We sell small automation units from a catalogue to builders of parts feeders. They have to let workpieces off the end of a track one at a time, have little room there, and want no controller for it.

1. A pneumatic escapement with two fingers side by side: one holds the queue while the other lets the first part go. 3,000 a year.
2. Each finger strokes 8 mm, +1/0, at 100 mm/s.
3. At 5 bar each finger pushes outward with 25 N (pressure times area).
4. The queue weighs up to 0.5 kg and presses sideways on a finger's blade, level with its front screw, with up to 10 N. The finger must still withdraw, at any supply pressure.
5. The customer has one 5/2 valve with exhaust throttles for both fingers. The two fingers must never both be more than 1.5 mm back from their outer ends, even with the air off.
6. Unlubricated air at 2 to 7 bar; -10 to 60 °C.
7. M3 air ports, usable from the rear, the left or the right, for fittings with a 3 mm stud and a hexagon of up to 7 mm.
8. At most 40 mm wide, 95 mm long with the fingers out, and 18 mm high, port plugs included. At most 125 g.
9. It mounts on four screws, 28 mm apart across and 22 mm along, the front pair 9 mm behind the housing's front face: M3 from below, 6 mm deep, or M2.5 from above. Two 3 mm pins on the centre line, level with the screw pairs, locate it from below.
10. The customer's blades are held by two M3 screws 7 mm apart. Each needs a seat at least 13 mm long that stays in front of the housing when the finger is in.
11. Options fitted later: 4 mm round-slot switches, type D-M9, that read each finger at both ends; and a wiper plate on the front face, on three M2 screws, one on the centre line 7.5 mm above the base and one 14 mm to each side, 3 mm above it.

# The design

**Two fingers that may never both let go**

Positions are y from the rear face, x from the centre plane and z from the base.

1. **Bore.** 25 N at 0.5 MPa needs 50 mm². An 8 mm bore has 50.3 mm²; a 7 mm bore has 38.5 mm² and gives 19 N. With a 4 mm rod, 37.7 mm² are left for the return: 19 N at 5 bar. At 7 bar the forces are 35 N out and 26 N in. I set the stroke at 8.5 mm, the middle of the tolerance.

2. **One piston for each finger.** A single piston could work both fingers through a rocker. At mid-stroke both would then be 4 mm back, against the 1.5 mm allowed. With two pistons, one finger can finish before the other starts.

3. **The pistons pass the air on.** If each head chamber were piped straight to the other rod chamber, both fingers would move at once. Instead, a 0.5 mm hole in each bore, at y = 17.15, leads to the rod chamber of the other piston. The piston seal uncovers it only over the last 1.3 mm of the outward stroke. So A goes out first, and only then does B get air to withdraw. At 100 mm/s a rod chamber takes 37.7 × 100 = 3.8 cm³/s, which is 19 m/s through the 0.2 mm² of the hole.

4. **A cam locks what air cannot hold.** Once B is in, the two rod chambers are joined. Air then holds A out with only (50.3 − 37.7) × 0.5 = 6 N at 5 bar, and with nothing when the supply is off. A small three-cornered cam therefore rocks on a pin between the fingers.
   - It measures 8.8 mm over its two lobes, and the gap between the fingers is 7.6 mm. One lobe must always stand behind a heel.
   - Both fingers can be back by about 1.1 mm at most, the cam's play included. With 0.1 mm of end play at the hook, a piston is then 1.2 mm back. That is just less than the 1.3 mm over which the air hole is open, so one hole stays open, but by only 0.1 mm. The tolerances of cam, hook, seal and hole have to be added up before release, and the hole moved to the rear if they come to more.
   - A 26 N pull on the locked finger puts 26/cos 20° = 28 N on a lobe of 0.7 mm radius and 3 mm width. The contact pressure is √(28/3 × 115,000/(π × 0.7)) = about 700 MPa, so cam and heels are both hardened.

**Keeping the queue's push off the rods**

5. **A square finger hooked on the rod.** A blade fixed straight to a round rod could turn, and would press the rod into its seal. I use a separate finger, 6.92 mm square, in a 7 mm channel. Its heel has a T-slot around a 2 mm neck on the rod, with 0.2 mm of float to each side.

6. **Guide length.** With the finger out, about 14 mm of flank is guided and the front blade screw is 22.5 mm outside. The queue's 10 N presses the guide with 10 × (1 + 2 × 22.5/14) = 42 N. I estimate seal friction at 2.4 N.
   - At a greased friction of 0.1, withdrawal takes 6.6 N, or 1.8 bar on 37.7 mm².
   - At 0.2 it takes 10.8 N, or 2.9 bar. The workpiece's friction on the blade comes on top of both.
   - A longer heel would help, but drawn in, the heel already stands 0.9 mm from the channel's end, and the rear bumper needs some of that to give.

7. **Finger tip.** The tip is 15 mm long and 3.2 mm thick. It starts 3 mm ahead of the housing when the finger is in.

**Sixteen drillings in a 16 mm block**

8. **Material.** The body has about 17 cm³. In steel it alone would weigh 133 g, so body and cover are aluminium 6063-T6, hard anodised where pistons and fingers run.

9. **Air inside the body.** A gasketed air plate underneath, 3 mm thick, would make the unit 19 mm high. I drill the passages instead. Four start inside ports; the other twelve are closed with pressed steel balls.
   - Each cap port and each rear side port feeds the head chamber on its own side.
   - Each front side port feeds the far head chamber through a gallery. So either side can work both fingers.
   - Grooves in the underside give the slanting cross drillings a flank to start on nearly square.
   - The price is thin metal: 0.5 mm between an upper gallery's ball seat and the clip groove. Whether it stands a ball pressed in 0.04 mm oversize has to be tried before release; if it bulges, the seat must move away from the groove.

**Ends that open for new seals**

10. **Caps.** Each 6061-T6 cap lies between a cone in the bore and a wire clip. A dog-point screw from the side keys it, because a plug tightened to 0.5 N m would otherwise turn it: 500 N mm at a 4 mm radius is 125 N on the dog.

11. **Bumpers.** Urethane rings, 1 mm in front and 1.8 mm behind, stop the pistons. At 7 bar the front one carries 35 N on 12 mm², or 2.9 MPa.

**How 3,000 a year are made**

- Body and cover: extruded, sawn, milled, hard anodised. The extrusion gives the body its switch and underside grooves. The long and slanted passages are drilled in the solid, before the bores. No tool reaches the burrs at some crossings, so the body goes out for thermal deburring before honing.
- Fingers, C45: milled from drawn square bar, hardened over guide and heel, ground.
- Cam, stainless 420: milled, reamed, hardened, tumbled.
- Pistons with rods (303), magnet collars (brass) and caps: turned.
- Clips: bent from spring wire, ends ground.
- Bumpers: injection-moulded; the moulds hold the thicknesses that set the stroke.
- Bought: nitrile seals and O-rings, ring magnets, needle roller, balls, screws, plugs and washers.
- There are no cables or hoses inside. Valve and tubes are the customer's.

**Assembly and service**

1. Flush the passages, press in the balls and stake them. Press in the needle roller.
2. Push each greased rod seal through a tapered sleeve into its groove.
3. Build each piston with seal, magnet, collar and bumper, and slide it in from the rear.
4. Fit each cap with gasket and bumper, then the clip, then the key screw.
5. Grease the channels. With the rods forward, drop the cam on its roller and lower the fingers over the rod heads.
6. Fit the cover with four M2 screws at 0.24 N m.
7. Plug the cap ports and the left side; the right side stays open for piping.
8. Test leakage, stroke and sequence at 2 and 7 bar.

For service, the cover comes off with four screws and the fingers lift out. A needle lifts out the clips, and the caps follow once the key screws are backed out.

**Check against the brief**

1. Two fingers: met, each with its own piston. 3,000 a year: the processes are chosen for it, but the machine time is still to be worked out.
2. Stroke: met by the drawn sizes. The piston's 8.5 mm, less 0.1 mm at the hook and with up to 0.2 mm more from the cap's play, moves the finger 8.4 to 8.6 mm, of 8 to 9 mm allowed; how far the bumpers give at 7 bar is to be tested. Speed of 100 mm/s: to be tested.
3. Thrust: met, 25.1 N at 5 bar.
4. Withdrawal under 10 N: missed at the low end. It holds from 1.8 bar with good grease, but only from 2.9 bar at a friction of 0.2, and the workpiece's friction on the blade raises both. Before release each finger must be made to run on rollers instead of sliding flanks, with hardened steel strips to keep them from denting the aluminium channel: at a rolling friction of 0.02, withdrawal takes 42 × 0.02 + 2.4 = 3.2 N of the 7.5 N that 2 bar gives, which leaves 4.3 N for the workpiece's friction. Their size and their room beside the mounting threads have to be worked out, the seals' 2.4 N has to be measured, and they make the unit dearer. The model doesn't have the rollers yet: its fingers still slide on their flanks.
5. Never both back: met, about 1.1 mm against 1.5 mm. One valve: met by the layout; the sequence is to be tested.
6. Pressure and temperature: to be tested at both limits. Unlubricated air: the seals have only their grease from assembly, and how long it lasts is to be tested too.
7. Ports: met, with 3.3 mm of thread for the 3 mm stud. The 8.3 mm counterbores pass a 7 mm hexagon (8.1 mm over corners), but no 8 mm one.
8. Size: met, 35.4 × 85.8 × 16 mm with plugs, within 40 × 95 × 18 mm. Mass: met, with 125 g allowed; I state 110 g, and the pieces add up to about 93 g.
9. Mounting: met from below, with 7 mm of M3 thread for the 6 mm asked, and a hole and a slot for the 3 mm pins. From above it stays open. The 2.6 mm hole is also the core of the M3 thread, so the customer's M2.5 threads must lie within 0.05 mm of their places, the body's own errors included. Whether the catalogue can ask that of customers is a question to you.
10. Blades: met, with at least 14 mm of flat seat.
11. Wiper threads: met. Switches at both ends: the room is there, the reading is to be tested. A groove is 32 mm long and closed in front by the cover, and two D-M9 switches in a row would need 2 × 22 = 44 mm. So each piston has two grooves side by side, one switch in each. The magnet's middle stops at y = 12.85 and 21.35, under both grooves, and a switch may stand out at their open rear. The groove toward the centre is 7.4 mm from its own piston's axis and 13.4 mm from the other's. A magnet's field falls with about the cube of the distance, so the other magnet reaches a switch there with about (7.4/13.4)³ = 1/6 of the strength. Whether the switch ignores that has to be tested.

design.py (build123d, millimetres) builds the pieces and their assembly, and ends with product, the parts list, where each made piece names the folder of its shop programs. Its other words: bodies: what moves as one, the first standing still; joins: how the copies of a body hold; joints: a tree, each at 0 in the pose drawn; flexible: thin and springy; stops: copies that meet at the end of a range; followers: pushed along until they touch; order: each copy with the way it comes from, and how far; show: about six seconds of the product at work; stands: false if it is held, hung or bolted down; mounted: what a wall, door or bench holds; pushed: stays until it is moved on; part_of: the larger machine; carries: the load of its use; yearly: how many are made in a year; spec: the ratings, loads, sizes and flows of such a product; drives: what moves each axis; tools: tool points with their payload.

FILE: design.py
"""Two-finger pneumatic escapement, 8 mm bore, 8 mm stroke. x across, y from the rear face to the finger tips, z up."""
from collections import namedtuple
from math import acos, atan2, cos, hypot, radians, sin, sqrt, tan

from build123d import *


SIDES = (-1, 1)  # finger A, finger B
M2, M3 = (2, 0.4), (3, 0.5)  # diameter, pitch
PLAY, FINGER_PLAY = 0.06, 0.08  # in bored and in milled guides; the hard anodising takes 0.025 of each
OVERSIZE = 0.04  # on holes that are H9 once the hard anodising has closed them
EDGE = 0.2
LEAD_IN = 0.3
CONE_ANGLE = 30  # of the cones that lead the seals in

# Body extrusion
WIDTH, LENGTH, HEIGHT, CORNER_R = 34, 57, 16, 0.3
RECESS_W, RECESS_DEPTH = 3, 0.35  # between the inner switch grooves
SWITCH_XS, SWITCH_Z, SWITCH_D, SWITCH_MOUTH = (4.3, 10.2), 14.3, 4.3, 3.4  # two over each piston, for 4 mm round-slot switches, type D-M9
RIB_X, RIB_Z = 4.6, 0.35  # relieved rib between the underside grooves
FLARE_FOOT, FLARE_ANGLE, FLARE_R = 10, 30, 0.8
SEAM_DEPTH = 0.2

# Axes
AXIS_X, AXIS_Z = 7.25, 7.5
BORE_D, ROD_D = 8, 4
HONED_D = BORE_D + OVERSIZE
STROKE = 8.5  # the middle of 8 +1/0

# Lowered front and cover
STEP_Y = 32
CHANNEL = 7
CHANNEL_Y, CHANNEL_END_R = STEP_Y + 0.6, 1.6
STEP_L, STEP_Z = LENGTH - STEP_Y, AXIS_Z + CHANNEL / 2
COVER_GAP = 0.1  # the roller places the cover, which stays clear of the shoulder
COVER_W, COVER_L, COVER_T = 33, STEP_L - 2 * COVER_GAP, HEIGHT - STEP_Z
COVER_Y = STEP_Y + STEP_L / 2
COVER_RECESS_W, COVER_RECESS_DEPTH = 3.6, 0.5
HOLE_X = 14
SCREW_PITCH, SCREW_L, SCREW_HEAD_D, SCREW_HEAD_H, SCREW_KEY, SCREW_SOCKET = 18.5, 6, 3.8, 2, 1.5, 1.1
SCREW_CLEAR_D, SCREW_SINK_D, SCREW_SINK = 2.2, 4.2, 2.4
SCREW_THREAD = 4.2  # the screws engage 3.4, and are tightened to 0.24 N m
SCREWS = [(s * HOLE_X, COVER_Y + e * SCREW_PITCH / 2) for e in SIDES for s in SIDES]

# Mounting faces
MOUNT_YS = (26, 48)
MOUNT_D, COVER_MOUNT_D = 2.6, 2.9  # pass M2.5 bolts from above; the body's is the core of the M3 thread
MOUNT_THREAD = 7  # M3 from below: 6 for the screw, and the tap's lead
MOUNTS = [(s * HOLE_X, y) for y in MOUNT_YS for s in SIDES]
DOWEL_D, DOWEL_SLOT, DOWEL_DEPTH = 3 + OVERSIZE, 4, 2.5  # hole and slot, 3 H9 for ISO 2338 pins
DOWEL_PILOT_D, REAMER_ROOM = 2.85, 0.6
SCRAPER_HOLES, SCRAPER_THREAD = [(-HOLE_X, 3), (0, AXIS_Z), (HOLE_X, 3)], 4  # M2

# Rear end of the bore. The gasket, 8.8 across on its cap, passes the clip groove and the key screw's hole unsqueezed
CAP_Y, CAP_FACE_D, CAP_SEAT_D, CAP_MOUTH_D = 0.7, 7.7, 8.9, 9.1
SEAT_Y = 3.9  # start of the cone that leads the gasket in and stops the cap
RELIEF_D, RELIEF_Y = 8.4, 8.7  # the gasket seals here, and the piston seal passes the port and the head link uncut

# End cap, measured from its outer face; it lies between the cone and the clip
CAP_BOSS, CAP_GROOVE, CAP_L = 0.8, 3.7, 5.5
CAP_D = CAP_SEAT_D - PLAY
CAP_END = CAP_Y + CAP_L
SPIGOT_D, SPIGOT_NECK, SPIGOT_L, BARB_D = 4.2, 0.6, 1.1, 4.7  # the head bumper buttons over the barb
GASKET_D, GASKET_CORD, GASKET_GROOVE_D, SEAL_GROOVE_W = 6.5, 1, 6.8, 1.3  # squeezed 20%
CLIP_WIRE, CLIP_ARC, CLIP_GROOVE_D, CLIP_GROOVE_W = 0.5, 320, 9.5, 0.6
CLIP_FREE_ARC = 315  # it opens further when free, and so presses into its groove
CLIP_BEVEL, CLIP_LAND = 30, 0.05  # a needle gets behind either end and lifts it out of the groove
CLIP_PLAY = 0.2  # to the flange of the seated cap; the coats take 0.06 of it
CLIP_R = (CLIP_GROOVE_D - CLIP_WIRE) / 2
CLIP_Y = CAP_Y + CAP_BOSS - CLIP_PLAY - CLIP_WIRE

# Key screw, ISO 4028 M2 x 5, in each side. Its dog stands in the cap's flange, outside the gasket, and takes a plug's 0.5 N m as 125 N
KEY_Y, KEY_THREAD = 2.7, 6.1  # the tap's lead passes the wall
KEY_L, KEY_SOCKET_AF, KEY_SOCKET, DOG_D, DOG_L = 5, 0.9, 1.7, 1, 1
DOG_HOLE_D, DOG_HOLE_MOUTH, DOG_HOLE_DEPTH = 1.3, 1.6, 0.8  # the dog is tightened on its floor

# Urethane bumpers
HEAD_BUMPER_D, HEAD_BUMPER_T, VENT_W, VENT_DEPTH = 6.8, 1.8, 1.5, 0.7
BUMPER_D, BUMPER_T, BUMPER_GROOVE_D, BUMPER_VENT_W, BUMPER_VENT_DEPTH = 7.7, 1, 3.5, 1, 0.3
STRETCH = 0.2

# Piston with rod, measured from its rear face
PISTON_D, PISTON_L, PISTON_GROOVE_D = 7.4, 3.6, 5.4
PISTON_LAND = 1.4  # keeps the seal in the honed bore, ahead of the relief and its holes, while the head bumper gives
MAGNET_D, MAGNET_BORE, MAGNET_L, MAGNET_PLAY, MAGNET_END_PLAY = 7, 5, 2.5, 0.1, 0.2
COLLAR_D, COLLAR_BORE, COLLAR_L, COLLAR_PLAY = 7, 4.2, 2.2, 0.04  # bonded with the magnet; a shoulder takes the end stop's blow
COLLAR_LAND_D, COLLAR_LAND = 7.9, 0.6  # guides the piston, and is too narrow to shut an air hole
COLLAR_AT = PISTON_L + MAGNET_L + MAGNET_END_PLAY
BUMPER_AT = COLLAR_AT + COLLAR_L
NECK_D, NECK_L, ROD_HEAD_L = 2, 1.7, 1.5
PISTON_Y = CAP_END + HEAD_BUMPER_T + STROKE  # extended
PISTON_SEAL_D, PISTON_SEAL_W, PISTON_SEAL_CROWN, PISTON_SEAL_FOOT = 8.35, 1.1, 0.8, 0.4
PISTON_SEAL_Y = PISTON_Y + PISTON_LAND + SEAL_GROOVE_W / 2

# Front end of the bore
BORE_END = PISTON_Y + BUMPER_AT + BUMPER_T
ROD_SEAL_D, ROD_SEAL_W, ROD_SEAL_LIP, ROD_SEAL_GRIP = 7, 2, 0.4, 0.15
ROD_LIP_D, ROD_LIP_L, ROD_GROOVE_W = 6.3, 1.1, 2.2
ROD_CONE_D = 6.5  # leaves the bore's end as the bumper's seat; the seal is pushed in through a tapered sleeve that stands on it
ROD_GROOVE_END = BORE_END + ROD_LIP_L + ROD_GROOVE_W

# Finger, measured from its heel
REACH, TIP_L, TIP_T, TIP_INSET = 26.5, 15, 3.2, 0.7
TIP_INNER, INNER_ROOT_R, OUTER_ROOT_R = CHANNEL / 2 - TIP_INSET, 1, 0.5
FINGER_L = 41.5  # drawn in, it nearly reaches the channel's end; out, 14 of its flank are guided
HEEL_RAMP, HEEL_ANGLE = 1.5, 20  # the face that the cam locks
HEEL_R = 0.8  # stays clear of the channel's corners while the head bumper gives
HEEL_RISE = HEEL_RAMP * tan(radians(HEEL_ANGLE))
FINGER_W = CHANNEL - FINGER_PLAY
HOOK_L, HOOK_GAP, T_SLOT_W, T_SLOT_L = 1.5, 2.4, 5, 1.6  # the rod floats 0.2 to each side
BLADE_HOLES = (FINGER_L - 4, FINGER_L - 11)  # M3
HEEL_Y = LENGTH + REACH - FINGER_L  # extended
ROD_END = HEEL_Y + HOOK_L + T_SLOT_L - PISTON_Y

# Interlock cam: a retracting finger swings it, and holds one lobe on its flank while the other locks the far heel
CAM_SWING, CAM_BORE, CAM_HUB_R, LOBE_R, LOBE_BACK, LOCK_PLAY = 8, 2.6, 2.3, 0.7, 4.5, 0.15
CAM_RANGE = 9.5  # there the locking lobe has used up its play
CAM_HOLLOW_R = 2.5  # clears the heel's corner, so that only the lobe bears
CAM_T = 3  # under its pocket the channels' inner walls still reach above the fingers' centre line
FLANK_X = AXIS_X - FINGER_W / 2
LOBE_X = (FLANK_X - PLAY - LOBE_R + LOBE_BACK * sin(radians(CAM_SWING))) / cos(radians(CAM_SWING))
LOCKING_LOBE = Vector(LOBE_X, -LOBE_BACK).rotate(Axis.Z, CAM_SWING)
LOCK_Y = HEEL_Y + HEEL_RISE - (LOCKING_LOBE.X - FLANK_X) * tan(radians(HEEL_ANGLE)) - LOBE_R / cos(radians(HEEL_ANGLE))
PIVOT_Y = round(LOCK_Y - LOCK_PLAY - LOCKING_LOBE.Y, 1)
POCKET_Y, POCKET_L, POCKET_Z = PIVOT_Y - 1.7, 8.5, STEP_Z - CAM_T - 0.2
ROLLER_D, ROLLER_L, ROLLER_Z = 2.5, 7.8, 4.8
ROLLER_HOLE_D, ROLLER_PILOT_D = 2.49, 2.3  # anodised, it is 0.015 to 0.035 tight on a roller of 0/-0.01
COVER_PILOT_D, COVER_PILOT = 2.6, 2.2  # the roller's top end locates the cover

# M3 ports, for fittings with a 3 mm stud, and their plugs
PORT_YS, PORT_Z, PORT_THREAD = (7.5, 31.6), 4.6, 3.3  # the rear side port breaks into its head chamber
PORT_SINK_D, PORT_SINKS = 8.3, (2.3, 1.6)  # room for a fitting's 7 mm hexagon or a 5 mm socket spanner
PORTS = [(WIDTH / 2 - sink, y) for sink, y in zip(PORT_SINKS, PORT_YS)]
PLUG_D, PLUG_L, PLUG_SLOT_DEPTH = 5.5, 3, 0.9
HEX_PLUG_AF, HEX_PLUG_H, HEX_PLUG_SLOT, HEX_PLUG_TURN = 5, 2.5, 0.8, 11
ROUND_PLUG_H, ROUND_PLUG_SLOT, ROUND_PLUG_TURN = 1.8, 0.9, -15
WASHER_D, WASHER_T = 5.3, 0.5

# Air passages; where a drilling starts outside a port, a ball is pressed through a countersink onto the shoulder of its seat.
# The cross drillings are so wide that no drill stands out more than 14 diameters with its chuck clear of the body
Seat = namedtuple("Seat", "ball_d d mouth_d ball_depth")
Passage = namedtuple("Passage", "name mouth way d length seat")
BALL_SEAT = Seat(ball_d=1.588, d=1.55, mouth_d=1.9, ball_depth=0.85)  # 1/16 inch ball
SMALL_SEAT = Seat(ball_d=1.191, d=1.15, mouth_d=1.5, ball_depth=0.65)  # 3/64 inch
LARGE_SEAT = Seat(ball_d=1.984, d=1.95, mouth_d=2.2, ball_depth=0.9)  # 5/64 inch
UPPER_X, UPPER_Z, LOWER_X, LOWER_Z = 1.5, 9.3, 3.4, 2.4
GALLERY_D, GALLERY_L = 1.45, 21.3  # a drill's 14 diameters beyond the seat; risers bridge the rest to the front ports
LINK_D, OVERRUN, RUN_IN = 1.2, 0.2, 1
FEED_Y, FEED_Z, FEED_DIP = 31.2, 4.1, 6.5  # under the rod, between its seal and the channel, and falling to the riser
RISER_D, RISER_Z, RISER_ANGLE = 1.8, 1.5, 33.5
RAMP_W, RAMP_L = 2.5, 5  # a ball-ended ramp in the underside's rib centres the riser's drill and leads its ball in
RISER_SEAT = LARGE_SEAT._replace(mouth_d=None)
UPRIGHT_X, HEAD_LINK_D, HEAD_LINK_SKEW = 1.3, 1.4, 6.5  # skewed, the head links pass each other with 0.9 of wall
SEQUENCE_D, SEQUENCE_LEAN, SEQUENCE_L = 0.5, 10, 5.5  # from the rib through its gallery into the bore, where its edge is rounded
SEQUENCE_Y = PISTON_SEAL_Y - 1.4
ROD_LINK_D, ROD_LINK_L, ROD_LINK_AHEAD = 1.6, 10.6, 0.5  # each passes the point of its lower gallery
ROD_LINK_LEADS = (9, 6)  # the rear link leans further forward, and opens into its bore ahead of the piston seal's travel
LOWER_LS = (GALLERY_L - 2.7, GALLERY_L)  # staggered, so that the rod links cross without meeting


def core_d(thread):
    return thread[0] - thread[1]


def core_depth(thread, length):
    return length + 2 * thread[1]


def point_l(d, angle=118):
    return d / 2 / tan(radians(angle / 2))


def cone_l(large_d, small_d):
    return point_l(large_d - small_d, 2 * CONE_ANGLE)


def mirrored(half):
    """A closed outline from its right half."""
    return half + [(-x, z) for x, z in reversed(half)]


def half_section(points):
    """A face of (diameter, z) points, to revolve about Z."""
    with BuildSketch(Plane.XZ) as section:
        with BuildLine():
            Polyline([(d / 2, z) for d, z in points], close=True)
        make_face()
    return section.sketch


def drilling(steps, mouth_d, angle=118):
    """The room of a hole along +Z: steps of (diameter, depth), a countersunk mouth and the drill's point."""
    first, (last, depth) = steps[0][0], steps[-1]
    points = [(0, 0), (mouth_d, 0), (first, (mouth_d - first) / 2)]
    for (d, z), (next_d, _) in zip(steps, steps[1:]):
        points += [(d, z), (next_d, z)]
    with BuildPart() as room:
        revolve(half_section(points + [(last, depth), (0, depth + point_l(last, angle))]), Axis.Z)
    return room.part


def tapping(thread, length, angle=140):
    """The room of a blind tapped hole."""
    return drilling([(thread[0], length), (core_d(thread), core_depth(thread, length))], thread[0] + EDGE, angle)


def seat_depth(passage):
    """How deep a ball's seat is drilled, for the ball to stop where the seat's cone meets the passage."""
    seat = passage.seat
    return seat.ball_depth + sqrt(seat.ball_d ** 2 - passage.d ** 2) / 2 - point_l(seat.d - passage.d)


def passage_room(passage):
    """The room of an air drilling along +Z, with its ball's seat if it has one."""
    seat, d, length = passage.seat, passage.d, passage.length
    start = [(d, -RUN_IN)]
    if seat:
        depth = seat_depth(passage)
        start = [(seat.mouth_d, -RUN_IN), (seat.mouth_d, 0), (seat.d, (seat.mouth_d - seat.d) / 2)] if seat.mouth_d else [(seat.d, -RUN_IN)]
        start += [(seat.d, depth), (d, depth + point_l(seat.d - d))]
    with BuildPart() as room:
        revolve(half_section([(0, -RUN_IN), *start, (d, length), (0, length + point_l(d))]), Axis.Z)
    return room.part


def passages():
    """The air drillings.

    Front side port > feed > riser > upper gallery > upright > head link > head chamber of the far piston.
    Bore > sequence hole > lower gallery > rod link > rod chamber of the other piston.
    """
    slant, dip, rise, skew, lean = map(radians, (FLARE_ANGLE, FEED_DIP, RISER_ANGLE, HEAD_LINK_SKEW, SEQUENCE_LEAN))
    rear_floor, front_floor = (x - core_depth(M3, PORT_THREAD) for x, _ in PORTS)
    head_run, climb = rear_floor + UPRIGHT_X, UPPER_Z - RISER_Z
    found = []
    for s, lower_l, lead in zip(SIDES, LOWER_LS, map(radians, ROD_LINK_LEADS)):
        flank = ((RIB_X - LOWER_X) * cos(slant) + (LOWER_Z - RIB_Z) * sin(slant)) / cos(lead)
        across = Vector(-s * cos(slant), tan(lead), sin(slant)).normalized()
        found += [
            Passage("gallery", Vector(s * UPPER_X, 0, UPPER_Z), Vector(0, 1, 0), GALLERY_D, GALLERY_L, BALL_SEAT),
            Passage("gallery", Vector(s * LOWER_X, 0, LOWER_Z), Vector(0, 1, 0), GALLERY_D, lower_l, BALL_SEAT),
            Passage("feed", Vector(s * front_floor, FEED_Y, FEED_Z + (front_floor - AXIS_X) * tan(dip)), Vector(-s * cos(dip), 0, -sin(dip)),
                    LINK_D, (front_floor - UPPER_X) / cos(dip) + OVERRUN, None),
            Passage("riser", Vector(s * UPPER_X, GALLERY_L + OVERRUN + climb / tan(rise), RISER_Z), Vector(0, -cos(rise), sin(rise)),
                    RISER_D, climb / sin(rise), RISER_SEAT),
            Passage("upright", Vector(s * UPRIGHT_X, PORT_YS[0] - s * head_run * tan(skew), RIB_Z), Vector(0, 0, 1),
                    LINK_D, UPPER_Z - RIB_Z + OVERRUN, BALL_SEAT),
            Passage("head link", Vector(s * rear_floor, PORT_YS[0], PORT_Z), Vector(-s * cos(skew), s * sin(skew), 0),
                    HEAD_LINK_D, head_run / cos(skew) + OVERRUN, None),
            Passage("sequence hole", Vector(s * (LOWER_X - (LOWER_Z - RIB_Z) * tan(lean)), SEQUENCE_Y, RIB_Z), Vector(s * sin(lean), 0, cos(lean)),
                    SEQUENCE_D, SEQUENCE_L, SMALL_SEAT),
            Passage("rod link", Vector(s * LOWER_X, lower_l + ROD_LINK_AHEAD, LOWER_Z) - across * flank, across, ROD_LINK_D, ROD_LINK_L, LARGE_SEAT),
        ]
    return found


def body_section():
    """The body's extrusion, in x and z. The rod link's drill starts on the steep flank of each underside groove."""
    slant = radians(FLARE_ANGLE)
    long_flank = (FLARE_FOOT - RIB_X) * cos(slant) + RIB_Z * sin(slant)
    apex = (FLARE_FOOT - long_flank * cos(slant), long_flank * sin(slant))
    with BuildSketch() as section:
        Polygon(*mirrored([(RIB_X, RIB_Z), apex, (FLARE_FOOT, 0), (WIDTH / 2, 0), (WIDTH / 2, HEIGHT), (RECESS_W / 2, HEIGHT),
                           (RECESS_W / 2 - RECESS_DEPTH, HEIGHT - RECESS_DEPTH)]), align=None)
        fillet([v for v in section.vertices() if abs(v.X) < HOLE_X and v.Y < AXIS_Z], FLARE_R)
        fillet([v for v in section.vertices() if abs(v.X) > HOLE_X], CORNER_R)
        with Locations([(s * x, SWITCH_Z) for s in SIDES for x in SWITCH_XS]):
            Circle(SWITCH_D / 2, mode=Mode.SUBTRACT)
            Rectangle(SWITCH_MOUTH, SWITCH_D, align=(Align.CENTER, Align.MIN), mode=Mode.SUBTRACT)
    return section.sketch


def seam_lines():
    """A vee in each side of the extrusion carries on the line of the cover's seam."""
    with BuildSketch() as vees:
        with Locations([(s * WIDTH / 2, STEP_Z) for s in SIDES]):
            RegularPolygon(SEAM_DEPTH, 4)
    return vees.sketch


# The cylinder's lead-in cones, as (large diameter, small diameter, y of the large one)
CONES = [(CAP_MOUTH_D, CAP_SEAT_D, 0), (CAP_SEAT_D, RELIEF_D, SEAT_Y), (RELIEF_D, HONED_D, RELIEF_Y), (ROD_CONE_D, ROD_LIP_D, BORE_END)]


def cylinder_room():
    """One cylinder along +Z: clip groove, cap seat, relief, bore, rod seal groove and rod guide."""
    mouth, for_gasket, for_piston_seal, for_rod_seal = ([(large, y), (small, y + cone_l(large, small))] for large, small, y in CONES)
    lip_end = BORE_END + ROD_LIP_L
    with BuildPart() as room:
        revolve(half_section([
            (0, 0), *mouth,
            (CAP_SEAT_D, CLIP_Y), (CLIP_GROOVE_D, CLIP_Y), (CLIP_GROOVE_D, CLIP_Y + CLIP_GROOVE_W), (CAP_SEAT_D, CLIP_Y + CLIP_GROOVE_W),
            *for_gasket, *for_piston_seal, (HONED_D, BORE_END), *for_rod_seal,
            (ROD_LIP_D, lip_end), (ROD_SEAL_D, lip_end), (ROD_SEAL_D, ROD_GROOVE_END),
            (ROD_D, ROD_GROOVE_END), (ROD_D, STEP_Y + CHANNEL_END_R), (0, STEP_Y + CHANNEL_END_R)]), Axis.Z)
    return room.part


def ramp_ends(riser):
    """The ramp's centre line, from under the rib to the middle of its round end."""
    end = riser.mouth - riser.way * sqrt(RAMP_W ** 2 - riser.seat.d ** 2) / 2
    return end - riser.way * RAMP_L, end


def ramp_room(riser):
    """A slot with a round floor that rises along a riser, up to its ball's seat."""
    r, (start, end) = RAMP_W / 2, ramp_ends(riser)
    with BuildPart() as room:
        with BuildSketch(Plane.YZ.offset(end.X)):
            Polygon((end.Y, end.Z), (end.Y, start.Z), (start.Y, start.Z), align=None)
        extrude(amount=r, both=True)
        for way, length in ((-riser.way, RAMP_L), (Vector(0, 0, -1), end.Z - start.Z)):
            with BuildSketch(Plane(end, x_dir=(1, 0, 0), z_dir=way)):
                Circle(r)
            extrude(amount=length)
        with Locations(end):
            Sphere(r, rotation=(0, 90, 0))
    return room.part


def in_channel(edge):
    middle = edge.center()
    return abs(middle.X) < HOLE_X and STEP_Z - CHANNEL - EDGE < middle.Z < STEP_Z - EDGE


def make_body():
    with BuildPart() as body:
        extrude(Plane.XZ * body_section(), LENGTH, dir=(0, 1, 0))
        chamfer(body.faces().sort_by(Axis.Y)[0].edges(), EDGE)
        extrude(Plane.XZ * seam_lines(), LENGTH, dir=(0, 1, 0), mode=Mode.SUBTRACT)

        # Lowered front, finger channels with their lead-ins, cam pocket
        with BuildSketch(Plane.XY.offset(STEP_Z)):
            with Locations((0, COVER_Y)):
                Rectangle(WIDTH, STEP_L)
        extrude(amount=COVER_T, mode=Mode.SUBTRACT)
        with BuildSketch(Plane.XY.offset(STEP_Z)):
            with Locations([(s * AXIS_X, LENGTH) for s in SIDES]):
                RectangleRounded(CHANNEL, 2 * (LENGTH - CHANNEL_Y), CHANNEL_END_R)
        extrude(amount=-CHANNEL, mode=Mode.SUBTRACT)
        chamfer(body.faces().sort_by(Axis.Y)[-1].edges().filter_by(in_channel), EDGE)
        with BuildSketch(Plane.XZ.offset(-LENGTH)):
            with Locations([(s * AXIS_X + e * CHANNEL / 2, STEP_Z) for s in SIDES for e in SIDES]):
                RegularPolygon(LEAD_IN, 4)
        extrude(amount=LENGTH - CHANNEL_Y - CHANNEL_END_R, mode=Mode.SUBTRACT)
        with BuildSketch(Plane.XY.offset(POCKET_Z)):
            with Locations((0, POCKET_Y)):
                Rectangle(2 * AXIS_X, POCKET_L)
        extrude(amount=CHANNEL, mode=Mode.SUBTRACT)

        # Cylinders, and the key screws' threads
        with Locations([Plane((s * AXIS_X, 0, AXIS_Z), x_dir=(0, 0, 1), z_dir=(0, 1, 0)) for s in SIDES]):
            add(cylinder_room(), mode=Mode.SUBTRACT)
        with Locations([Plane((s * WIDTH / 2, KEY_Y, AXIS_Z), z_dir=(-s, 0, 0)) for s in SIDES]):
            add(tapping(M2, KEY_THREAD), mode=Mode.SUBTRACT)

        # Cover threads and the seat of the cam's roller
        with Locations([Plane((x, y, STEP_Z), z_dir=(0, 0, -1)) for x, y in SCREWS]):
            add(tapping(M2, SCREW_THREAD), mode=Mode.SUBTRACT)
        seat = POCKET_Z - ROLLER_Z
        with Locations(Plane((0, PIVOT_Y, POCKET_Z), z_dir=(0, 0, -1))):
            add(drilling([(ROLLER_HOLE_D, seat), (ROLLER_PILOT_D, seat + REAMER_ROOM)], ROLLER_D + 2 * LEAD_IN, 140), mode=Mode.SUBTRACT)

        # Mounting holes, locating hole and slot, scraper threads
        with Locations([(x, y, 0) for x, y in MOUNTS]):
            add(drilling([(M3[0], MOUNT_THREAD), (MOUNT_D, HEIGHT)], M3[0] + EDGE), mode=Mode.SUBTRACT)
        with Locations([(x, y, HEIGHT if y < STEP_Y else STEP_Z) for x, y in MOUNTS]):
            CounterSinkHole(MOUNT_D / 2, MOUNT_D / 2 + LEAD_IN, 1, 90)
        with BuildSketch(Plane.XY.offset(RIB_Z)):
            with Locations((0, MOUNT_YS[0])):
                SlotOverall(DOWEL_SLOT, DOWEL_D, rotation=90)
        extrude(amount=DOWEL_DEPTH, mode=Mode.SUBTRACT)
        chamfer(body.edges(Select.LAST).group_by(Axis.Z)[0], LEAD_IN)
        with Locations((0, MOUNT_YS[1], RIB_Z)):
            add(drilling([(DOWEL_D, DOWEL_DEPTH), (DOWEL_PILOT_D, DOWEL_DEPTH + REAMER_ROOM)], DOWEL_D + 2 * LEAD_IN, 140), mode=Mode.SUBTRACT)
        with Locations([Plane((x, LENGTH, z), z_dir=(0, -1, 0)) for x, z in SCRAPER_HOLES]):
            add(tapping(M2, SCRAPER_THREAD), mode=Mode.SUBTRACT)

        # Side ports, M3 x 0.5
        with Locations([Plane((s * x, y, PORT_Z), z_dir=(-s, 0, 0)) for x, y in PORTS for s in SIDES]):
            Cylinder(PORT_SINK_D / 2, max(PORT_SINKS), align=(Align.CENTER, Align.CENTER, Align.MAX), mode=Mode.SUBTRACT)
            add(tapping(M3, PORT_THREAD, 180), mode=Mode.SUBTRACT)

        # Air passages, and the ramps in which the risers start
        for passage in passages():
            if passage.name == "riser":
                add(ramp_room(passage), mode=Mode.SUBTRACT)
            with Locations(Plane(passage.mouth, z_dir=passage.way)):
                add(passage_room(passage), mode=Mode.SUBTRACT)
    return body.part


def cover_section():
    """The cover's extrusion, in x and z."""
    with BuildSketch() as section:
        Polygon(*mirrored([(COVER_W / 2, 0), (COVER_W / 2, COVER_T), (COVER_RECESS_W / 2, COVER_T),
                           (COVER_RECESS_W / 2 - COVER_RECESS_DEPTH, COVER_T - COVER_RECESS_DEPTH)]), align=None)
        fillet([v for v in section.vertices() if abs(v.X) > HOLE_X and v.Y > 0], CORNER_R)
    return section.sketch


def make_cover():
    with BuildPart() as cover:
        extrude(Plane.XZ * cover_section(), COVER_L / 2, both=True)
        chamfer(cover.edges().filter_by(Plane.XZ), EDGE)
        with Locations([(x, y - COVER_Y, COVER_T) for x, y in SCREWS]):
            CounterBoreHole(SCREW_CLEAR_D / 2, SCREW_SINK_D / 2, SCREW_SINK)
            CounterSinkHole(SCREW_SINK_D / 2, SCREW_SINK_D / 2 + EDGE, 1, 90)
        with Locations([(s * HOLE_X, MOUNT_YS[1] - COVER_Y, COVER_T) for s in SIDES]):
            CounterSinkHole(COVER_MOUNT_D / 2, COVER_MOUNT_D / 2 + LEAD_IN, counter_sink_angle=90)
        with Locations((0, PIVOT_Y - COVER_Y, 0)):
            add(drilling([(COVER_PILOT_D, COVER_PILOT)], COVER_PILOT_D + 2 * LEAD_IN, 140), mode=Mode.SUBTRACT)
    return cover.part


def finger_plan():
    """The finger's outline, heel at y = 0 and inner flank toward +x; turned over, it is the other finger."""
    with BuildSketch() as plan:
        Polygon(*mirrored([(FINGER_W / 2 - HEEL_RAMP, 0), (FINGER_W / 2, HEEL_RISE), (FINGER_W / 2, FINGER_L)]), align=None)
        fillet(plan.vertices().group_by(Axis.Y)[1], HEEL_R)
        for x, root_r in ((TIP_INNER + CHANNEL / 2, INNER_ROOT_R), (TIP_INNER - TIP_T - CHANNEL / 2, OUTER_ROOT_R)):
            with Locations((x, FINGER_L)):
                RectangleRounded(CHANNEL, 2 * TIP_L, root_r, mode=Mode.SUBTRACT)
    return plan.sketch


def t_slot_plan():
    with BuildSketch() as plan:
        with Locations((0, HOOK_L + T_SLOT_L / 2)):
            SlotOverall(T_SLOT_W, T_SLOT_L)
        Rectangle(HOOK_GAP, 2 * HOOK_L + T_SLOT_L)
    return plan.sketch


def make_finger():
    with BuildPart() as finger:
        extrude(finger_plan(), FINGER_W / 2, both=True)
        chamfer(finger.edges().filter_by(Plane.XY), EDGE)
        extrude(t_slot_plan(), FINGER_W / 2, both=True, mode=Mode.SUBTRACT)
        with Locations([Plane((0, y, 0), z_dir=(1, 0, 0)) for y in BLADE_HOLES]):
            Hole(M3[0] / 2)
    return finger.part


def cam_plan():
    """A triangle with hollow sides and rounded corners: the hub, and a lobe behind it on each side."""
    lobe, span = Vector(LOBE_X, -LOBE_BACK), hypot(LOBE_X, LOBE_BACK)
    to_hub, to_lobe = CAM_HOLLOW_R + CAM_HUB_R, CAM_HOLLOW_R + LOBE_R
    angle = atan2(-LOBE_BACK, LOBE_X) + acos((span ** 2 + to_hub ** 2 - to_lobe ** 2) / (2 * span * to_hub))
    hollow = Vector(cos(angle), sin(angle)) * to_hub
    on_hub, on_lobe, back = hollow * CAM_HUB_R / to_hub, lobe + (hollow - lobe) * LOBE_R / to_lobe, lobe - Vector(0, LOBE_R)
    with BuildSketch() as plan:
        with BuildLine():
            RadiusArc(on_hub, on_lobe, -CAM_HOLLOW_R)
            RadiusArc(on_lobe, back, LOBE_R)
            mirror(about=Plane.YZ)
            Line(back, (-back.X, back.Y))
            ThreePointArc((-on_hub.X, on_hub.Y), (0, CAM_HUB_R), on_hub)
        make_face()
    return plan.sketch


def make_cam():
    with BuildPart() as cam:
        extrude(cam_plan(), CAM_T)
        Hole(CAM_BORE / 2)
        chamfer([e for e in cam.edges().filter_by(GeomType.CIRCLE) if e.is_closed], LEAD_IN)
    return cam.part


def piston_outline():
    """(diameter, z) from the rod's head back to the piston's rear face, without the grooves and the neck."""
    rod, collar, magnet = ROD_D - PLAY, COLLAR_BORE - COLLAR_PLAY, MAGNET_BORE - MAGNET_PLAY
    return [(rod - 2 * LEAD_IN, ROD_END), (rod, ROD_END - LEAD_IN), (rod, BUMPER_AT), (collar, BUMPER_AT - LEAD_IN),
            (collar, COLLAR_AT), (magnet, COLLAR_AT), (magnet, PISTON_L), (PISTON_D, PISTON_L), (PISTON_D, 0)]


def make_piston():
    head, rod = ROD_END - ROD_HEAD_L, ROD_D - PLAY
    with BuildPart() as piston:
        revolve(half_section([(0, ROD_END), *piston_outline(), (0, 0)]), Axis.Z)
        with BuildSketch(Plane.XZ):
            for d, z, width in ((PISTON_GROOVE_D, PISTON_LAND, SEAL_GROOVE_W), (BUMPER_GROOVE_D, BUMPER_AT, BUMPER_T), (NECK_D, head - NECK_L, NECK_L)):
                with Locations((d / 2, z)):
                    Rectangle(BORE_D, width, align=Align.MIN)
        revolve(axis=Axis.Z, mode=Mode.SUBTRACT)
        for d, z in ((rod, head), (rod, head - NECK_L), (PISTON_D, 0)):
            chamfer(piston.edges().filter_by(GeomType.CIRCLE).sort_by_distance((d / 2, 0, z))[0], LEAD_IN)
    return piston.part


def collar_outline():
    """(diameter, z) from the magnet's side to the bumper's."""
    land = COLLAR_L - COLLAR_LAND
    return [(COLLAR_D - 2 * EDGE, 0), (COLLAR_D, EDGE), (COLLAR_D, land - (COLLAR_LAND_D - COLLAR_D) / 2),
            (COLLAR_LAND_D, land), (COLLAR_LAND_D, COLLAR_L)]


def make_magnet_collar():
    with BuildPart() as collar:
        revolve(half_section([*collar_outline(), (COLLAR_BORE, COLLAR_L), (COLLAR_BORE, EDGE), (COLLAR_BORE + 2 * EDGE, 0)]), Axis.Z)
    return collar.part


def cap_outline():
    """(diameter, z) from the spigot back to the outer face, without the grooves."""
    nose, top, seat = RELIEF_D - PLAY, CAP_L + SPIGOT_L, SEAT_Y - CAP_Y
    return [(BARB_D - 2 * LEAD_IN, top), (BARB_D, top - LEAD_IN), (BARB_D, CAP_L), (nose - 2 * EDGE, CAP_L), (nose, CAP_L - EDGE),
            (nose, seat + cone_l(CAP_SEAT_D, nose)), (CAP_D, seat + cone_l(CAP_SEAT_D, CAP_D)), (CAP_D, 0)]


def make_end_cap():
    with BuildPart() as cap:
        revolve(half_section([(0, CAP_L + SPIGOT_L), *cap_outline(), (0, 0)]), Axis.Z)
        with BuildSketch(Plane.XZ):
            for d, z, width in ((CAP_FACE_D, 0, CAP_BOSS), (GASKET_GROOVE_D, CAP_GROOVE, SEAL_GROOVE_W), (SPIGOT_D, CAP_L, SPIGOT_NECK)):
                with Locations((d / 2, z)):
                    Rectangle(BORE_D, width, align=Align.MIN)
        revolve(axis=Axis.Z, mode=Mode.SUBTRACT)
        # Port, M3 x 0.5
        add(drilling([(M3[0], PORT_THREAD), (core_d(M3), CAP_L + SPIGOT_L)], M3[0] + EDGE), mode=Mode.SUBTRACT)
        # Hole for the key screw's dog
        with Locations(Plane((CAP_D / 2, 0, KEY_Y - CAP_Y), z_dir=(-1, 0, 0))):
            add(drilling([(DOG_HOLE_D, DOG_HOLE_DEPTH)], DOG_HOLE_MOUTH), mode=Mode.SUBTRACT)
    return cap.part


CLIP_HALF_GAP = (360 - CLIP_ARC) / 2
CLIP_START = Vector(0, 1).rotate(Axis.Z, CLIP_HALF_GAP)  # from the centre toward the left end
CLIP_TIP = CLIP_START * (CLIP_R - CLIP_WIRE / 2 + CLIP_LAND)


def make_clip():
    """An open ring with its gap toward +y; both ends are bevelled on the outside."""
    bevel_end = CLIP_TIP + Vector(-3 * CLIP_WIRE, 0).rotate(Axis.Z, CLIP_HALF_GAP - CLIP_BEVEL)
    with BuildPart() as clip:
        with BuildSketch(Plane.YZ.rotated((0, 0, CLIP_HALF_GAP))):
            with Locations((CLIP_R, 0)):
                Circle(CLIP_WIRE / 2)
        revolve(axis=Axis.Z, revolution_arc=CLIP_ARC)
        with BuildSketch():
            Polygon(2 * CLIP_TIP - bevel_end, CLIP_START * CLIP_GROOVE_D, bevel_end, align=None)
            mirror(about=Plane.YZ)
        extrude(amount=CLIP_WIRE, both=True, mode=Mode.SUBTRACT)
    return clip.part


def ring(outer, inner):
    with BuildSketch() as plan:
        Circle(outer / 2)
        Circle(inner / 2, mode=Mode.SUBTRACT)
    return plan.sketch


def make_bumper():
    with BuildPart() as bumper:
        extrude(ring(BUMPER_D, BUMPER_GROOVE_D - STRETCH), BUMPER_T)
        # Vents keep it from sealing on the end of the bore
        with BuildSketch(Plane.XY.offset(BUMPER_T)):
            Rectangle(BORE_D, BUMPER_VENT_W)
        extrude(amount=-BUMPER_VENT_DEPTH, mode=Mode.SUBTRACT)
    return bumper.part


def make_head_bumper():
    with BuildPart() as bumper:
        extrude(ring(HEAD_BUMPER_D, SPIGOT_D - STRETCH), HEAD_BUMPER_T)
        with BuildSketch(Plane.XY.offset(SPIGOT_NECK)):
            Circle(BARB_D / 2)
        extrude(amount=HEAD_BUMPER_T, mode=Mode.SUBTRACT)
        # Vents let the air reach the whole face of a piston that rests on it
        with BuildSketch(Plane.XY.offset(HEAD_BUMPER_T)):
            Rectangle(BORE_D, VENT_W)
        extrude(amount=-VENT_DEPTH, mode=Mode.SUBTRACT)
    return bumper.part


def make_magnet():
    with BuildPart() as magnet:
        extrude(ring(MAGNET_D, MAGNET_BORE), MAGNET_L)
        chamfer(magnet.edges().filter_by(GeomType.CIRCLE), EDGE)
    return magnet.part


def make_piston_seal():
    with BuildPart() as seal:
        with BuildSketch(Plane.XZ):
            crown = (PISTON_SEAL_D - PISTON_SEAL_CROWN) / 2
            with Locations((PISTON_GROOVE_D / 2, 0)):
                Rectangle(PISTON_SEAL_FOOT, PISTON_SEAL_W, align=(Align.MIN, Align.CENTER))
                Rectangle(crown - PISTON_GROOVE_D / 2, PISTON_SEAL_CROWN, align=(Align.MIN, Align.CENTER))
            with Locations((crown, 0)):
                Circle(PISTON_SEAL_CROWN / 2)
        revolve(axis=Axis.Z)
    return seal.part


def make_rod_seal():
    """Heel at z = 0, lips toward +z and the pressure."""
    inner, outer, root = ROD_D - 2 * ROD_SEAL_GRIP, ROD_SEAL_D + 2 * ROD_SEAL_GRIP, ROD_SEAL_W / 2
    with BuildPart() as seal:
        revolve(half_section([(ROD_D, 0), (ROD_SEAL_D, 0), (ROD_SEAL_D, root), (outer, ROD_SEAL_W), (outer - 2 * ROD_SEAL_LIP, ROD_SEAL_W),
                              ((inner + outer) / 2, root), (inner + 2 * ROD_SEAL_LIP, ROD_SEAL_W), (inner, ROD_SEAL_W), (ROD_D, root)]), Axis.Z)
        fillet(seal.edges().filter_by(GeomType.CIRCLE).group_by(Axis.Z)[0], EDGE)
    return seal.part


def make_cap_gasket():
    with BuildPart() as gasket:
        Torus((GASKET_D + GASKET_CORD) / 2, GASKET_CORD / 2)
    return gasket.part


def make_needle_roller():
    with BuildPart() as roller:
        Cylinder(ROLLER_D / 2, ROLLER_L, align=(Align.CENTER, Align.CENTER, Align.MIN))
        chamfer(roller.edges().filter_by(GeomType.CIRCLE), 0.05)
    return roller.part


def make_ball():
    with BuildPart() as ball:
        Sphere(BALL_SEAT.ball_d / 2)
    return ball.part


def make_small_ball():
    with BuildPart() as ball:
        Sphere(SMALL_SEAT.ball_d / 2)
    return ball.part


def make_large_ball():
    with BuildPart() as ball:
        Sphere(LARGE_SEAT.ball_d / 2)
    return ball.part


def shank(thread, length):
    """Half section of a threaded shank below z = 0."""
    return half_section([(0, 0), (thread[0], 0), (thread[0], thread[1] / 2 - length), (core_d(thread), -length), (0, -length)])


def make_cover_screw():
    with BuildPart() as screw:
        Cylinder(SCREW_HEAD_D / 2, SCREW_HEAD_H, align=(Align.CENTER, Align.CENTER, Align.MIN))
        fillet(screw.edges().sort_by(Axis.Z)[-1], EDGE)
        with BuildSketch(Plane.XY.offset(SCREW_HEAD_H)):
            RegularPolygon(SCREW_KEY / 2, 6, major_radius=False)
        extrude(amount=-SCREW_SOCKET, mode=Mode.SUBTRACT)
        revolve(shank(M2, SCREW_L), Axis.Z)
    return screw.part


def make_key_screw():
    with BuildPart() as screw:
        revolve(shank(M2, KEY_L - DOG_L), Axis.Z)
        Cylinder(DOG_D / 2, KEY_L, align=(Align.CENTER, Align.CENTER, Align.MAX))
        with BuildSketch():
            RegularPolygon(KEY_SOCKET_AF / 2, 6, major_radius=False)
        extrude(amount=-KEY_SOCKET, mode=Mode.SUBTRACT)
    return screw.part


def make_hexagon_plug():
    with BuildPart() as plug:
        Cylinder(PLUG_D / 2, HEX_PLUG_H, align=(Align.CENTER, Align.CENTER, Align.MIN))
        chamfer(plug.edges().filter_by(GeomType.CIRCLE), EDGE)
        with BuildSketch():
            RegularPolygon(HEX_PLUG_AF / 2, 6, major_radius=False)
        extrude(amount=HEX_PLUG_H, mode=Mode.INTERSECT)
        with Locations((0, 0, HEX_PLUG_H)):
            Box(HEX_PLUG_SLOT, 2 * PLUG_D, 2 * PLUG_SLOT_DEPTH, mode=Mode.SUBTRACT)
        revolve(shank(M3, PLUG_L), Axis.Z)
    return plug.part


def make_round_plug():
    with BuildPart() as plug:
        Cylinder(PLUG_D / 2, ROUND_PLUG_H, align=(Align.CENTER, Align.CENTER, Align.MIN))
        fillet(plug.edges().filter_by(GeomType.CIRCLE), CORNER_R)
        with Locations((0, 0, ROUND_PLUG_H)):
            Box(ROUND_PLUG_SLOT, 2 * PLUG_D, 2 * PLUG_SLOT_DEPTH, mode=Mode.SUBTRACT)
        revolve(shank(M3, PLUG_L), Axis.Z)
    return plug.part


def make_plug_washer():
    with BuildPart() as washer:
        extrude(ring(WASHER_D, M3[0]), WASHER_T)
    return washer.part


FORWARD, REARWARD = Rot(-90, 0, 0), Rot(90, 0, 0)


def on_axes(y, way=FORWARD):
    """A place on each cylinder's axis."""
    return [Pos(s * AXIS_X, y, AXIS_Z) * way for s in SIDES]

BALLS, SMALL_BALLS, LARGE_BALLS = ([(p.mouth + p.way * seat.ball_depth, p.way) for p in passages() if p.seat and p.seat.d == seat.d]
                                   for seat in (BALL_SEAT, SMALL_SEAT, LARGE_SEAT))
KEY_X = AXIS_X + CAP_D / 2 - DOG_HOLE_DEPTH - point_l(DOG_HOLE_D - DOG_D) + KEY_L  # the dog bears on the floor of its hole
CAP_PORTS = on_axes(CAP_Y, REARWARD)
LEFT_PORTS = [Pos(-x, y, PORT_Z) * Rot(0, -90, 0) for x, y in PORTS]  # the right pair is open for piping
ON_WASHER = Pos(0, 0, WASHER_T)

if __name__ == "__main__":
    finger, piston, magnet, collar, bumper = make_finger(), make_piston(), make_magnet(), make_magnet_collar(), make_bumper()
    piston_seal, rod_seal, gasket = make_piston_seal(), make_rod_seal(), make_cap_gasket()
    cap, head_bumper, clip = make_end_cap(), make_head_bumper(), make_clip()
    screw, ball, washer, hexagon_plug = make_cover_screw(), make_ball(), make_plug_washer(), make_hexagon_plug()
    key_screw, small_ball, large_ball = make_key_screw(), make_small_ball(), make_large_ball()
    assembly = Compound(children=[
        Location() * make_body(),  # Body-1
        Pos(0, COVER_Y, STEP_Z) * make_cover(),  # Cover-1
        *[Pos(x, y, HEIGHT - SCREW_SINK) * screw for x, y in SCREWS],  # Cover screw
        Pos(-AXIS_X, HEEL_Y, AXIS_Z) * finger,  # Finger-1
        Pos(AXIS_X, HEEL_Y, AXIS_Z) * Rot(0, 180, 0) * finger,  # Finger-2
        Pos(0, PIVOT_Y, POCKET_Z) * make_cam(),  # Cam-1
        Pos(0, PIVOT_Y, ROLLER_Z) * make_needle_roller(),  # Needle roller-1
        *[at * piston for at in on_axes(PISTON_Y)],  # Piston
        *[at * piston_seal for at in on_axes(PISTON_SEAL_Y)],  # Piston seal
        *[at * magnet for at in on_axes(PISTON_Y + PISTON_L)],  # Magnet
        *[at * collar for at in on_axes(PISTON_Y + COLLAR_AT)],  # Magnet collar
        *[at * bumper for at in on_axes(PISTON_Y + BUMPER_AT)],  # Bumper
        *[at * rod_seal for at in on_axes(ROD_GROOVE_END, REARWARD)],  # Rod seal
        *[at * Rot(0, 0, turn) * cap for at, turn in zip(on_axes(CAP_Y), (180, 0))],  # End cap
        *[at * gasket for at in on_axes(CAP_Y + CAP_GROOVE + SEAL_GROOVE_W / 2)],  # Cap gasket
        *[at * head_bumper for at in on_axes(CAP_END)],  # Head bumper
        *[at * Rot(0, 0, 180) * clip for at in on_axes(CLIP_Y + CLIP_WIRE / 2)],  # Clip
        *[Pos(s * KEY_X, KEY_Y, AXIS_Z) * Rot(0, s * 90, 0) * key_screw for s in SIDES],  # Key screw
        *[at * washer for at in CAP_PORTS + LEFT_PORTS],  # Plug washer
        CAP_PORTS[0] * ON_WASHER * Rot(0, 0, HEX_PLUG_TURN) * hexagon_plug,  # Hexagon plug-1
        *[at * ON_WASHER * hexagon_plug for at in LEFT_PORTS],  # Hexagon plug
        CAP_PORTS[1] * ON_WASHER * Rot(0, 0, ROUND_PLUG_TURN) * make_round_plug(),  # Round plug-1
        *[Pos(at) * ball for at, _ in BALLS],  # Ball
        *[Pos(at) * small_ball for at, _ in SMALL_BALLS],  # Small ball
        *[Pos(at) * large_ball for at, _ in LARGE_BALLS],  # Large ball
    ])

PEAK_BAR = 7
THRUST, PEAK_THRUST, PULL = 25, 35, 19  # N: 50 mm2 out at 5 and 7 bar, 38 mm2 in at 5 bar
SLIDES = {1: "finger A", 2: "finger B"}
UP, FRONT, REAR, LEFT = [0, 0, 1], [0, 1, 0], [0, -1, 0], [-1, 0, 0]
ROD_LINK_ENDS = [p.mouth + p.way * (p.length - 2) for p in passages() if p.name == "rod link"]
BALL_WAYS = {f"{name}-{n}": way for name, balls in (("Ball", BALLS), ("Small ball", SMALL_BALLS), ("Large ball", LARGE_BALLS))
             for n, (_, way) in enumerate(balls, 1)}
TIP_X, TIP_Y = AXIS_X - TIP_INNER + TIP_T / 2, HEEL_Y + BLADE_HOLES[0]


def put(copies, way, travel):
    return {"put": copies if isinstance(copies, list) else [copies], "from": list(way), "travel": travel}


def cylinder_steps(n):
    """One cylinder is filled from the rear, with its seals greased: rod seal, piston, cap. The cap is keyed before it takes its plug."""
    return [
        put(f"Rod seal-{n}", REAR, 35),
        {"group": f"piston {n}", "steps": [{"put": [f"Piston-{n}"]}, put(f"Piston seal-{n}", REAR, 6), put(f"Magnet-{n}", FRONT, 35),
                                           put(f"Magnet collar-{n}", FRONT, 35), put(f"Bumper-{n}", FRONT, 35)]},
        put(f"@piston {n}", REAR, 55),
        {"group": f"cap {n}", "steps": [{"put": [f"End cap-{n}"]}, put(f"Cap gasket-{n}", FRONT, 8), put(f"Head bumper-{n}", FRONT, 8)]},
        put(f"@cap {n}", REAR, 15),
        put(f"Clip-{n}", REAR, 8),
        put(f"Key screw-{n}", [SIDES[n - 1], 0, 0], 10),
    ]


product = {
    "name": "Two-finger pneumatic escapement, 8 mm bore, 8 mm stroke",
    "yearly": 3000,
    "pieces": {
        "Body": {"folder": "body", "material": "aluminium 6063-T6", "finish": "anodised aluminium"},
        "Cover": {"folder": "cover", "material": "aluminium 6063-T6", "finish": "anodised aluminium"},
        "Finger": {"folder": "finger", "material": "steel C45", "finish": "#6b6460 steel"},
        "Cam": {"folder": "cam", "material": "stainless steel 420", "finish": "stainless steel"},
        "Piston": {"folder": "piston", "material": "stainless steel 303", "finish": "stainless steel"},
        "Magnet collar": {"folder": "magnet_collar", "material": "brass C360", "finish": "brass"},
        "End cap": {"folder": "end_cap", "material": "aluminium 6061-T6", "finish": "anodised aluminium"},
        "Clip": {"folder": "clip", "material": "spring steel", "finish": "blackened steel", "flexible": True},
        "Bumper": {"folder": "bumper", "material": "TPU", "finish": "#d9b36c plastic"},
        "Head bumper": {"folder": "head_bumper", "material": "TPU", "finish": "#d9b36c plastic"},
        "Cover screw": {"bought": "ISO4762 M2x6", "finish": "nickel"},
        "Needle roller": {"bought": "needle roller 2.5 x 7.8, ISO 3096", "material": "bearing steel 100Cr6", "finish": "steel", "grams": 0.3},
        "Key screw": {"bought": "set screw with dog point, ISO 4028 M2 x 5, 45H", "material": "alloy steel 42CrMo4", "finish": "blackened steel", "grams": 0.08,
                      "threads": [{"male": True, "d": M2[0], "pitch": M2[1], "from": [0, 0, 0], "to": [0, 0, DOG_L - KEY_L]}]},
        "Ball": {"bought": f"BALL {BALL_SEAT.ball_d}"},
        "Small ball": {"bought": f"BALL {SMALL_SEAT.ball_d}"},
        "Large ball": {"bought": f"BALL {LARGE_SEAT.ball_d}"},
        "Magnet": {"bought": "NdFeB ring magnet 7 x 5 x 2.5, magnetised axially", "finish": "nickel", "grams": 0.35},
        "Piston seal": {"bought": "pneumatic piston seal 8 x 5.4 x 1.1", "material": "rubber NBR", "finish": "black rubber", "grams": 0.03},
        "Rod seal": {"bought": "pneumatic lip seal 4 x 7 x 2", "material": "rubber NBR", "finish": "black rubber", "grams": 0.06},
        "Cap gasket": {"bought": "ORING 6.5x1", "material": "rubber NBR", "finish": "black rubber"},
        "Plug washer": {"bought": "M3 sealing washer, nitrile-faced steel", "material": "stainless steel 304", "finish": "#8a817b steel", "grams": 0.04},
        "Hexagon plug": {"bought": "M3 port plug, slotted hexagon head", "material": "stainless steel 303", "finish": "#857b78 steel", "grams": 0.5,
                         "threads": [{"male": True, "d": M3[0], "pitch": M3[1], "from": [0, 0, 0], "to": [0, 0, -PLUG_L]}]},
        "Round plug": {"bought": "M3 port plug, slotted round head", "material": "cold-heading steel C10C", "finish": "zinc steel", "grams": 0.45,
                       "threads": [{"male": True, "d": M3[0], "pitch": M3[1], "from": [0, 0, 0], "to": [0, 0, -PLUG_L]}]},
    },
    "bodies": {
        "housing": ["Body-1"],
        **{name: [f"{piece}-{n}" for piece in ("Finger", "Piston", "Piston seal", "Magnet", "Magnet collar", "Bumper")] for n, name in SLIDES.items()},
        "cam": ["Cam-1"],
    },
    "joins": [
        ["Needle roller-1", "Body-1", "press"],
        *[[name, "Body-1", "press"] for name in BALL_WAYS],  # the punch also stakes each mouth over its ball
        *[[f"{piece}-{n}", f"Piston-{n}", "glue"] for piece in ("Magnet", "Magnet collar") for n in SLIDES],
        *[[f"Bumper-{n}", f"Piston-{n}", "press"] for n in SLIDES],
        *[[f"Head bumper-{n}", f"End cap-{n}", "press"] for n in SLIDES],
        *[[f"Clip-{n}", "Body-1", "snap"] for n in SLIDES],
    ],
    "joints": [
        *[{"name": name, "type": "slide", "on": "housing", "moves": name, "at": [s * AXIS_X, LENGTH, AXIS_Z], "axis": FRONT, "range": [-STROKE, 0]}
          for s, name in zip(SIDES, SLIDES.values())],
        {"name": "cam", "type": "hinge", "on": "housing", "moves": "cam", "at": [0, PIVOT_Y, POCKET_Z + CAM_T / 2], "axis": UP,
         "range": [-CAM_RANGE, CAM_RANGE]},
    ],
    "stops": [
        *[{"joint": name, "at": 0, "between": [f"Bumper-{n}", "Body-1"]} for n, name in SLIDES.items()],
        *[{"joint": name, "at": -STROKE, "between": [f"Piston-{n}", f"Head bumper-{n}"]} for n, name in SLIDES.items()],
    ],
    "followers": [{"joint": "cam", "between": ["Cam-1", "Finger-1", "Finger-2"], "pushed": True}],
    # Air only, 2 to 7 bar from the machine's 5/2 valve. A cap port or rear side port extends the finger on its own side,
    # a front side port the far one. The speed is set by the machine's exhaust throttles, and is an estimate.
    # The ratings are those of the outward stroke; inward a finger pulls 19 and 26 N, and once the other is in, 6 N and the cam hold it out
    "drives": [{"joint": name, "by": ["Body-1", f"Piston-{n}"], "rated": THRUST, "peak": PEAK_THRUST, "speed": 100, "brake": False}
               for n, name in SLIDES.items()],
    "tools": [{"on": f"Finger-{n}", "at": [s * TIP_X, TIP_Y, AXIS_Z], "payload_kg": 0.5} for s, n in zip(SIDES, SLIDES)],
    # The passages are flushed before the balls shut them; the finished unit is tested for leaks and sequence at 2 and 7 bar
    "order": [
        {"put": ["Body-1"]},
        *[put(name, -way, 15) for name, way in BALL_WAYS.items()],
        put("Needle roller-1", UP, 20),
        *cylinder_steps(1),
        *cylinder_steps(2),
        # Cam, channels, fingers, T-slots and the cover's underside get lithium grease
        put("Cam-1", UP, 15),
        put(["Finger-1", "Finger-2"], UP, 20),
        put("Cover-1", UP, 15),
        put([f"Cover screw-{n}" for n in range(1, len(SCREWS) + 1)], UP, 15),
        put(["Plug washer-1", "Plug washer-2"], REAR, 8),
        put(["Hexagon plug-1", "Round plug-1"], REAR, 10),
        put(["Plug washer-3", "Plug washer-4"], LEFT, 8),
        put(["Hexagon plug-2", "Hexagon plug-3"], LEFT, 10),
    ],
    "show": [{"move": {name: to}, "seconds": 1.5, "steady": True} for name in SLIDES.values() for to in (-STROKE, 0)],
    # The queue of parts, estimated. It presses the guide with 42 N, so the side load that a finger lets go of rises with the pressure:
    # with 2.4 N for the seals, these 10 N need 1.8 bar at a greased friction of 0.1, and 2.9 bar at 0.2
    "carries": [{"on": [f"Finger-{n}"], "newtons": 10, "way": [1, 0, 0]} for n in SLIDES],
    "stands": False,
    "mounted": ["Body-1"],
    "part_of": "parts feeder",
    "spec": {
        "size": [WIDTH + HEX_PLUG_H + WASHER_T - min(PORT_SINKS), LENGTH + REACH + HEX_PLUG_H + WASHER_T - CAP_Y, HEIGHT],
        "grams": 110,
        "mates": [["Body-1", "M3"], ["Finger-1", "M3"], ["Finger-2", "M3"]],
        "loads": [{"in": "Body-1", "bar": PEAK_BAR}],
        "work": [{"drive": name, "by": "fluid", "out": name, "travel": 8, "newtons": PULL, "rated": THRUST} for name in SLIDES.values()],
        "flows": [
            # The open ports, to the head chambers of B and A
            *[{"of": "air", "bar": PEAK_BAR, "in": [x - 1, y, PORT_Z], "out": [-s * AXIS_X, PISTON_Y - STROKE / 2, AXIS_Z], "bore": 0.6}
              for s, (x, y) in zip(SIDES, PORTS)],
            # On to the other piston's rod chamber, once the first finger is out
            *[{"of": "air", "bar": PEAK_BAR, "in": [x - 1, y, PORT_Z], "out": list(outlet),
               "open": {name: 0}, "shut": {name: -STROKE / 2}} for name, (x, y), outlet in zip(SLIDES.values(), reversed(PORTS), ROD_LINK_ENDS)],
        ],
    },
}
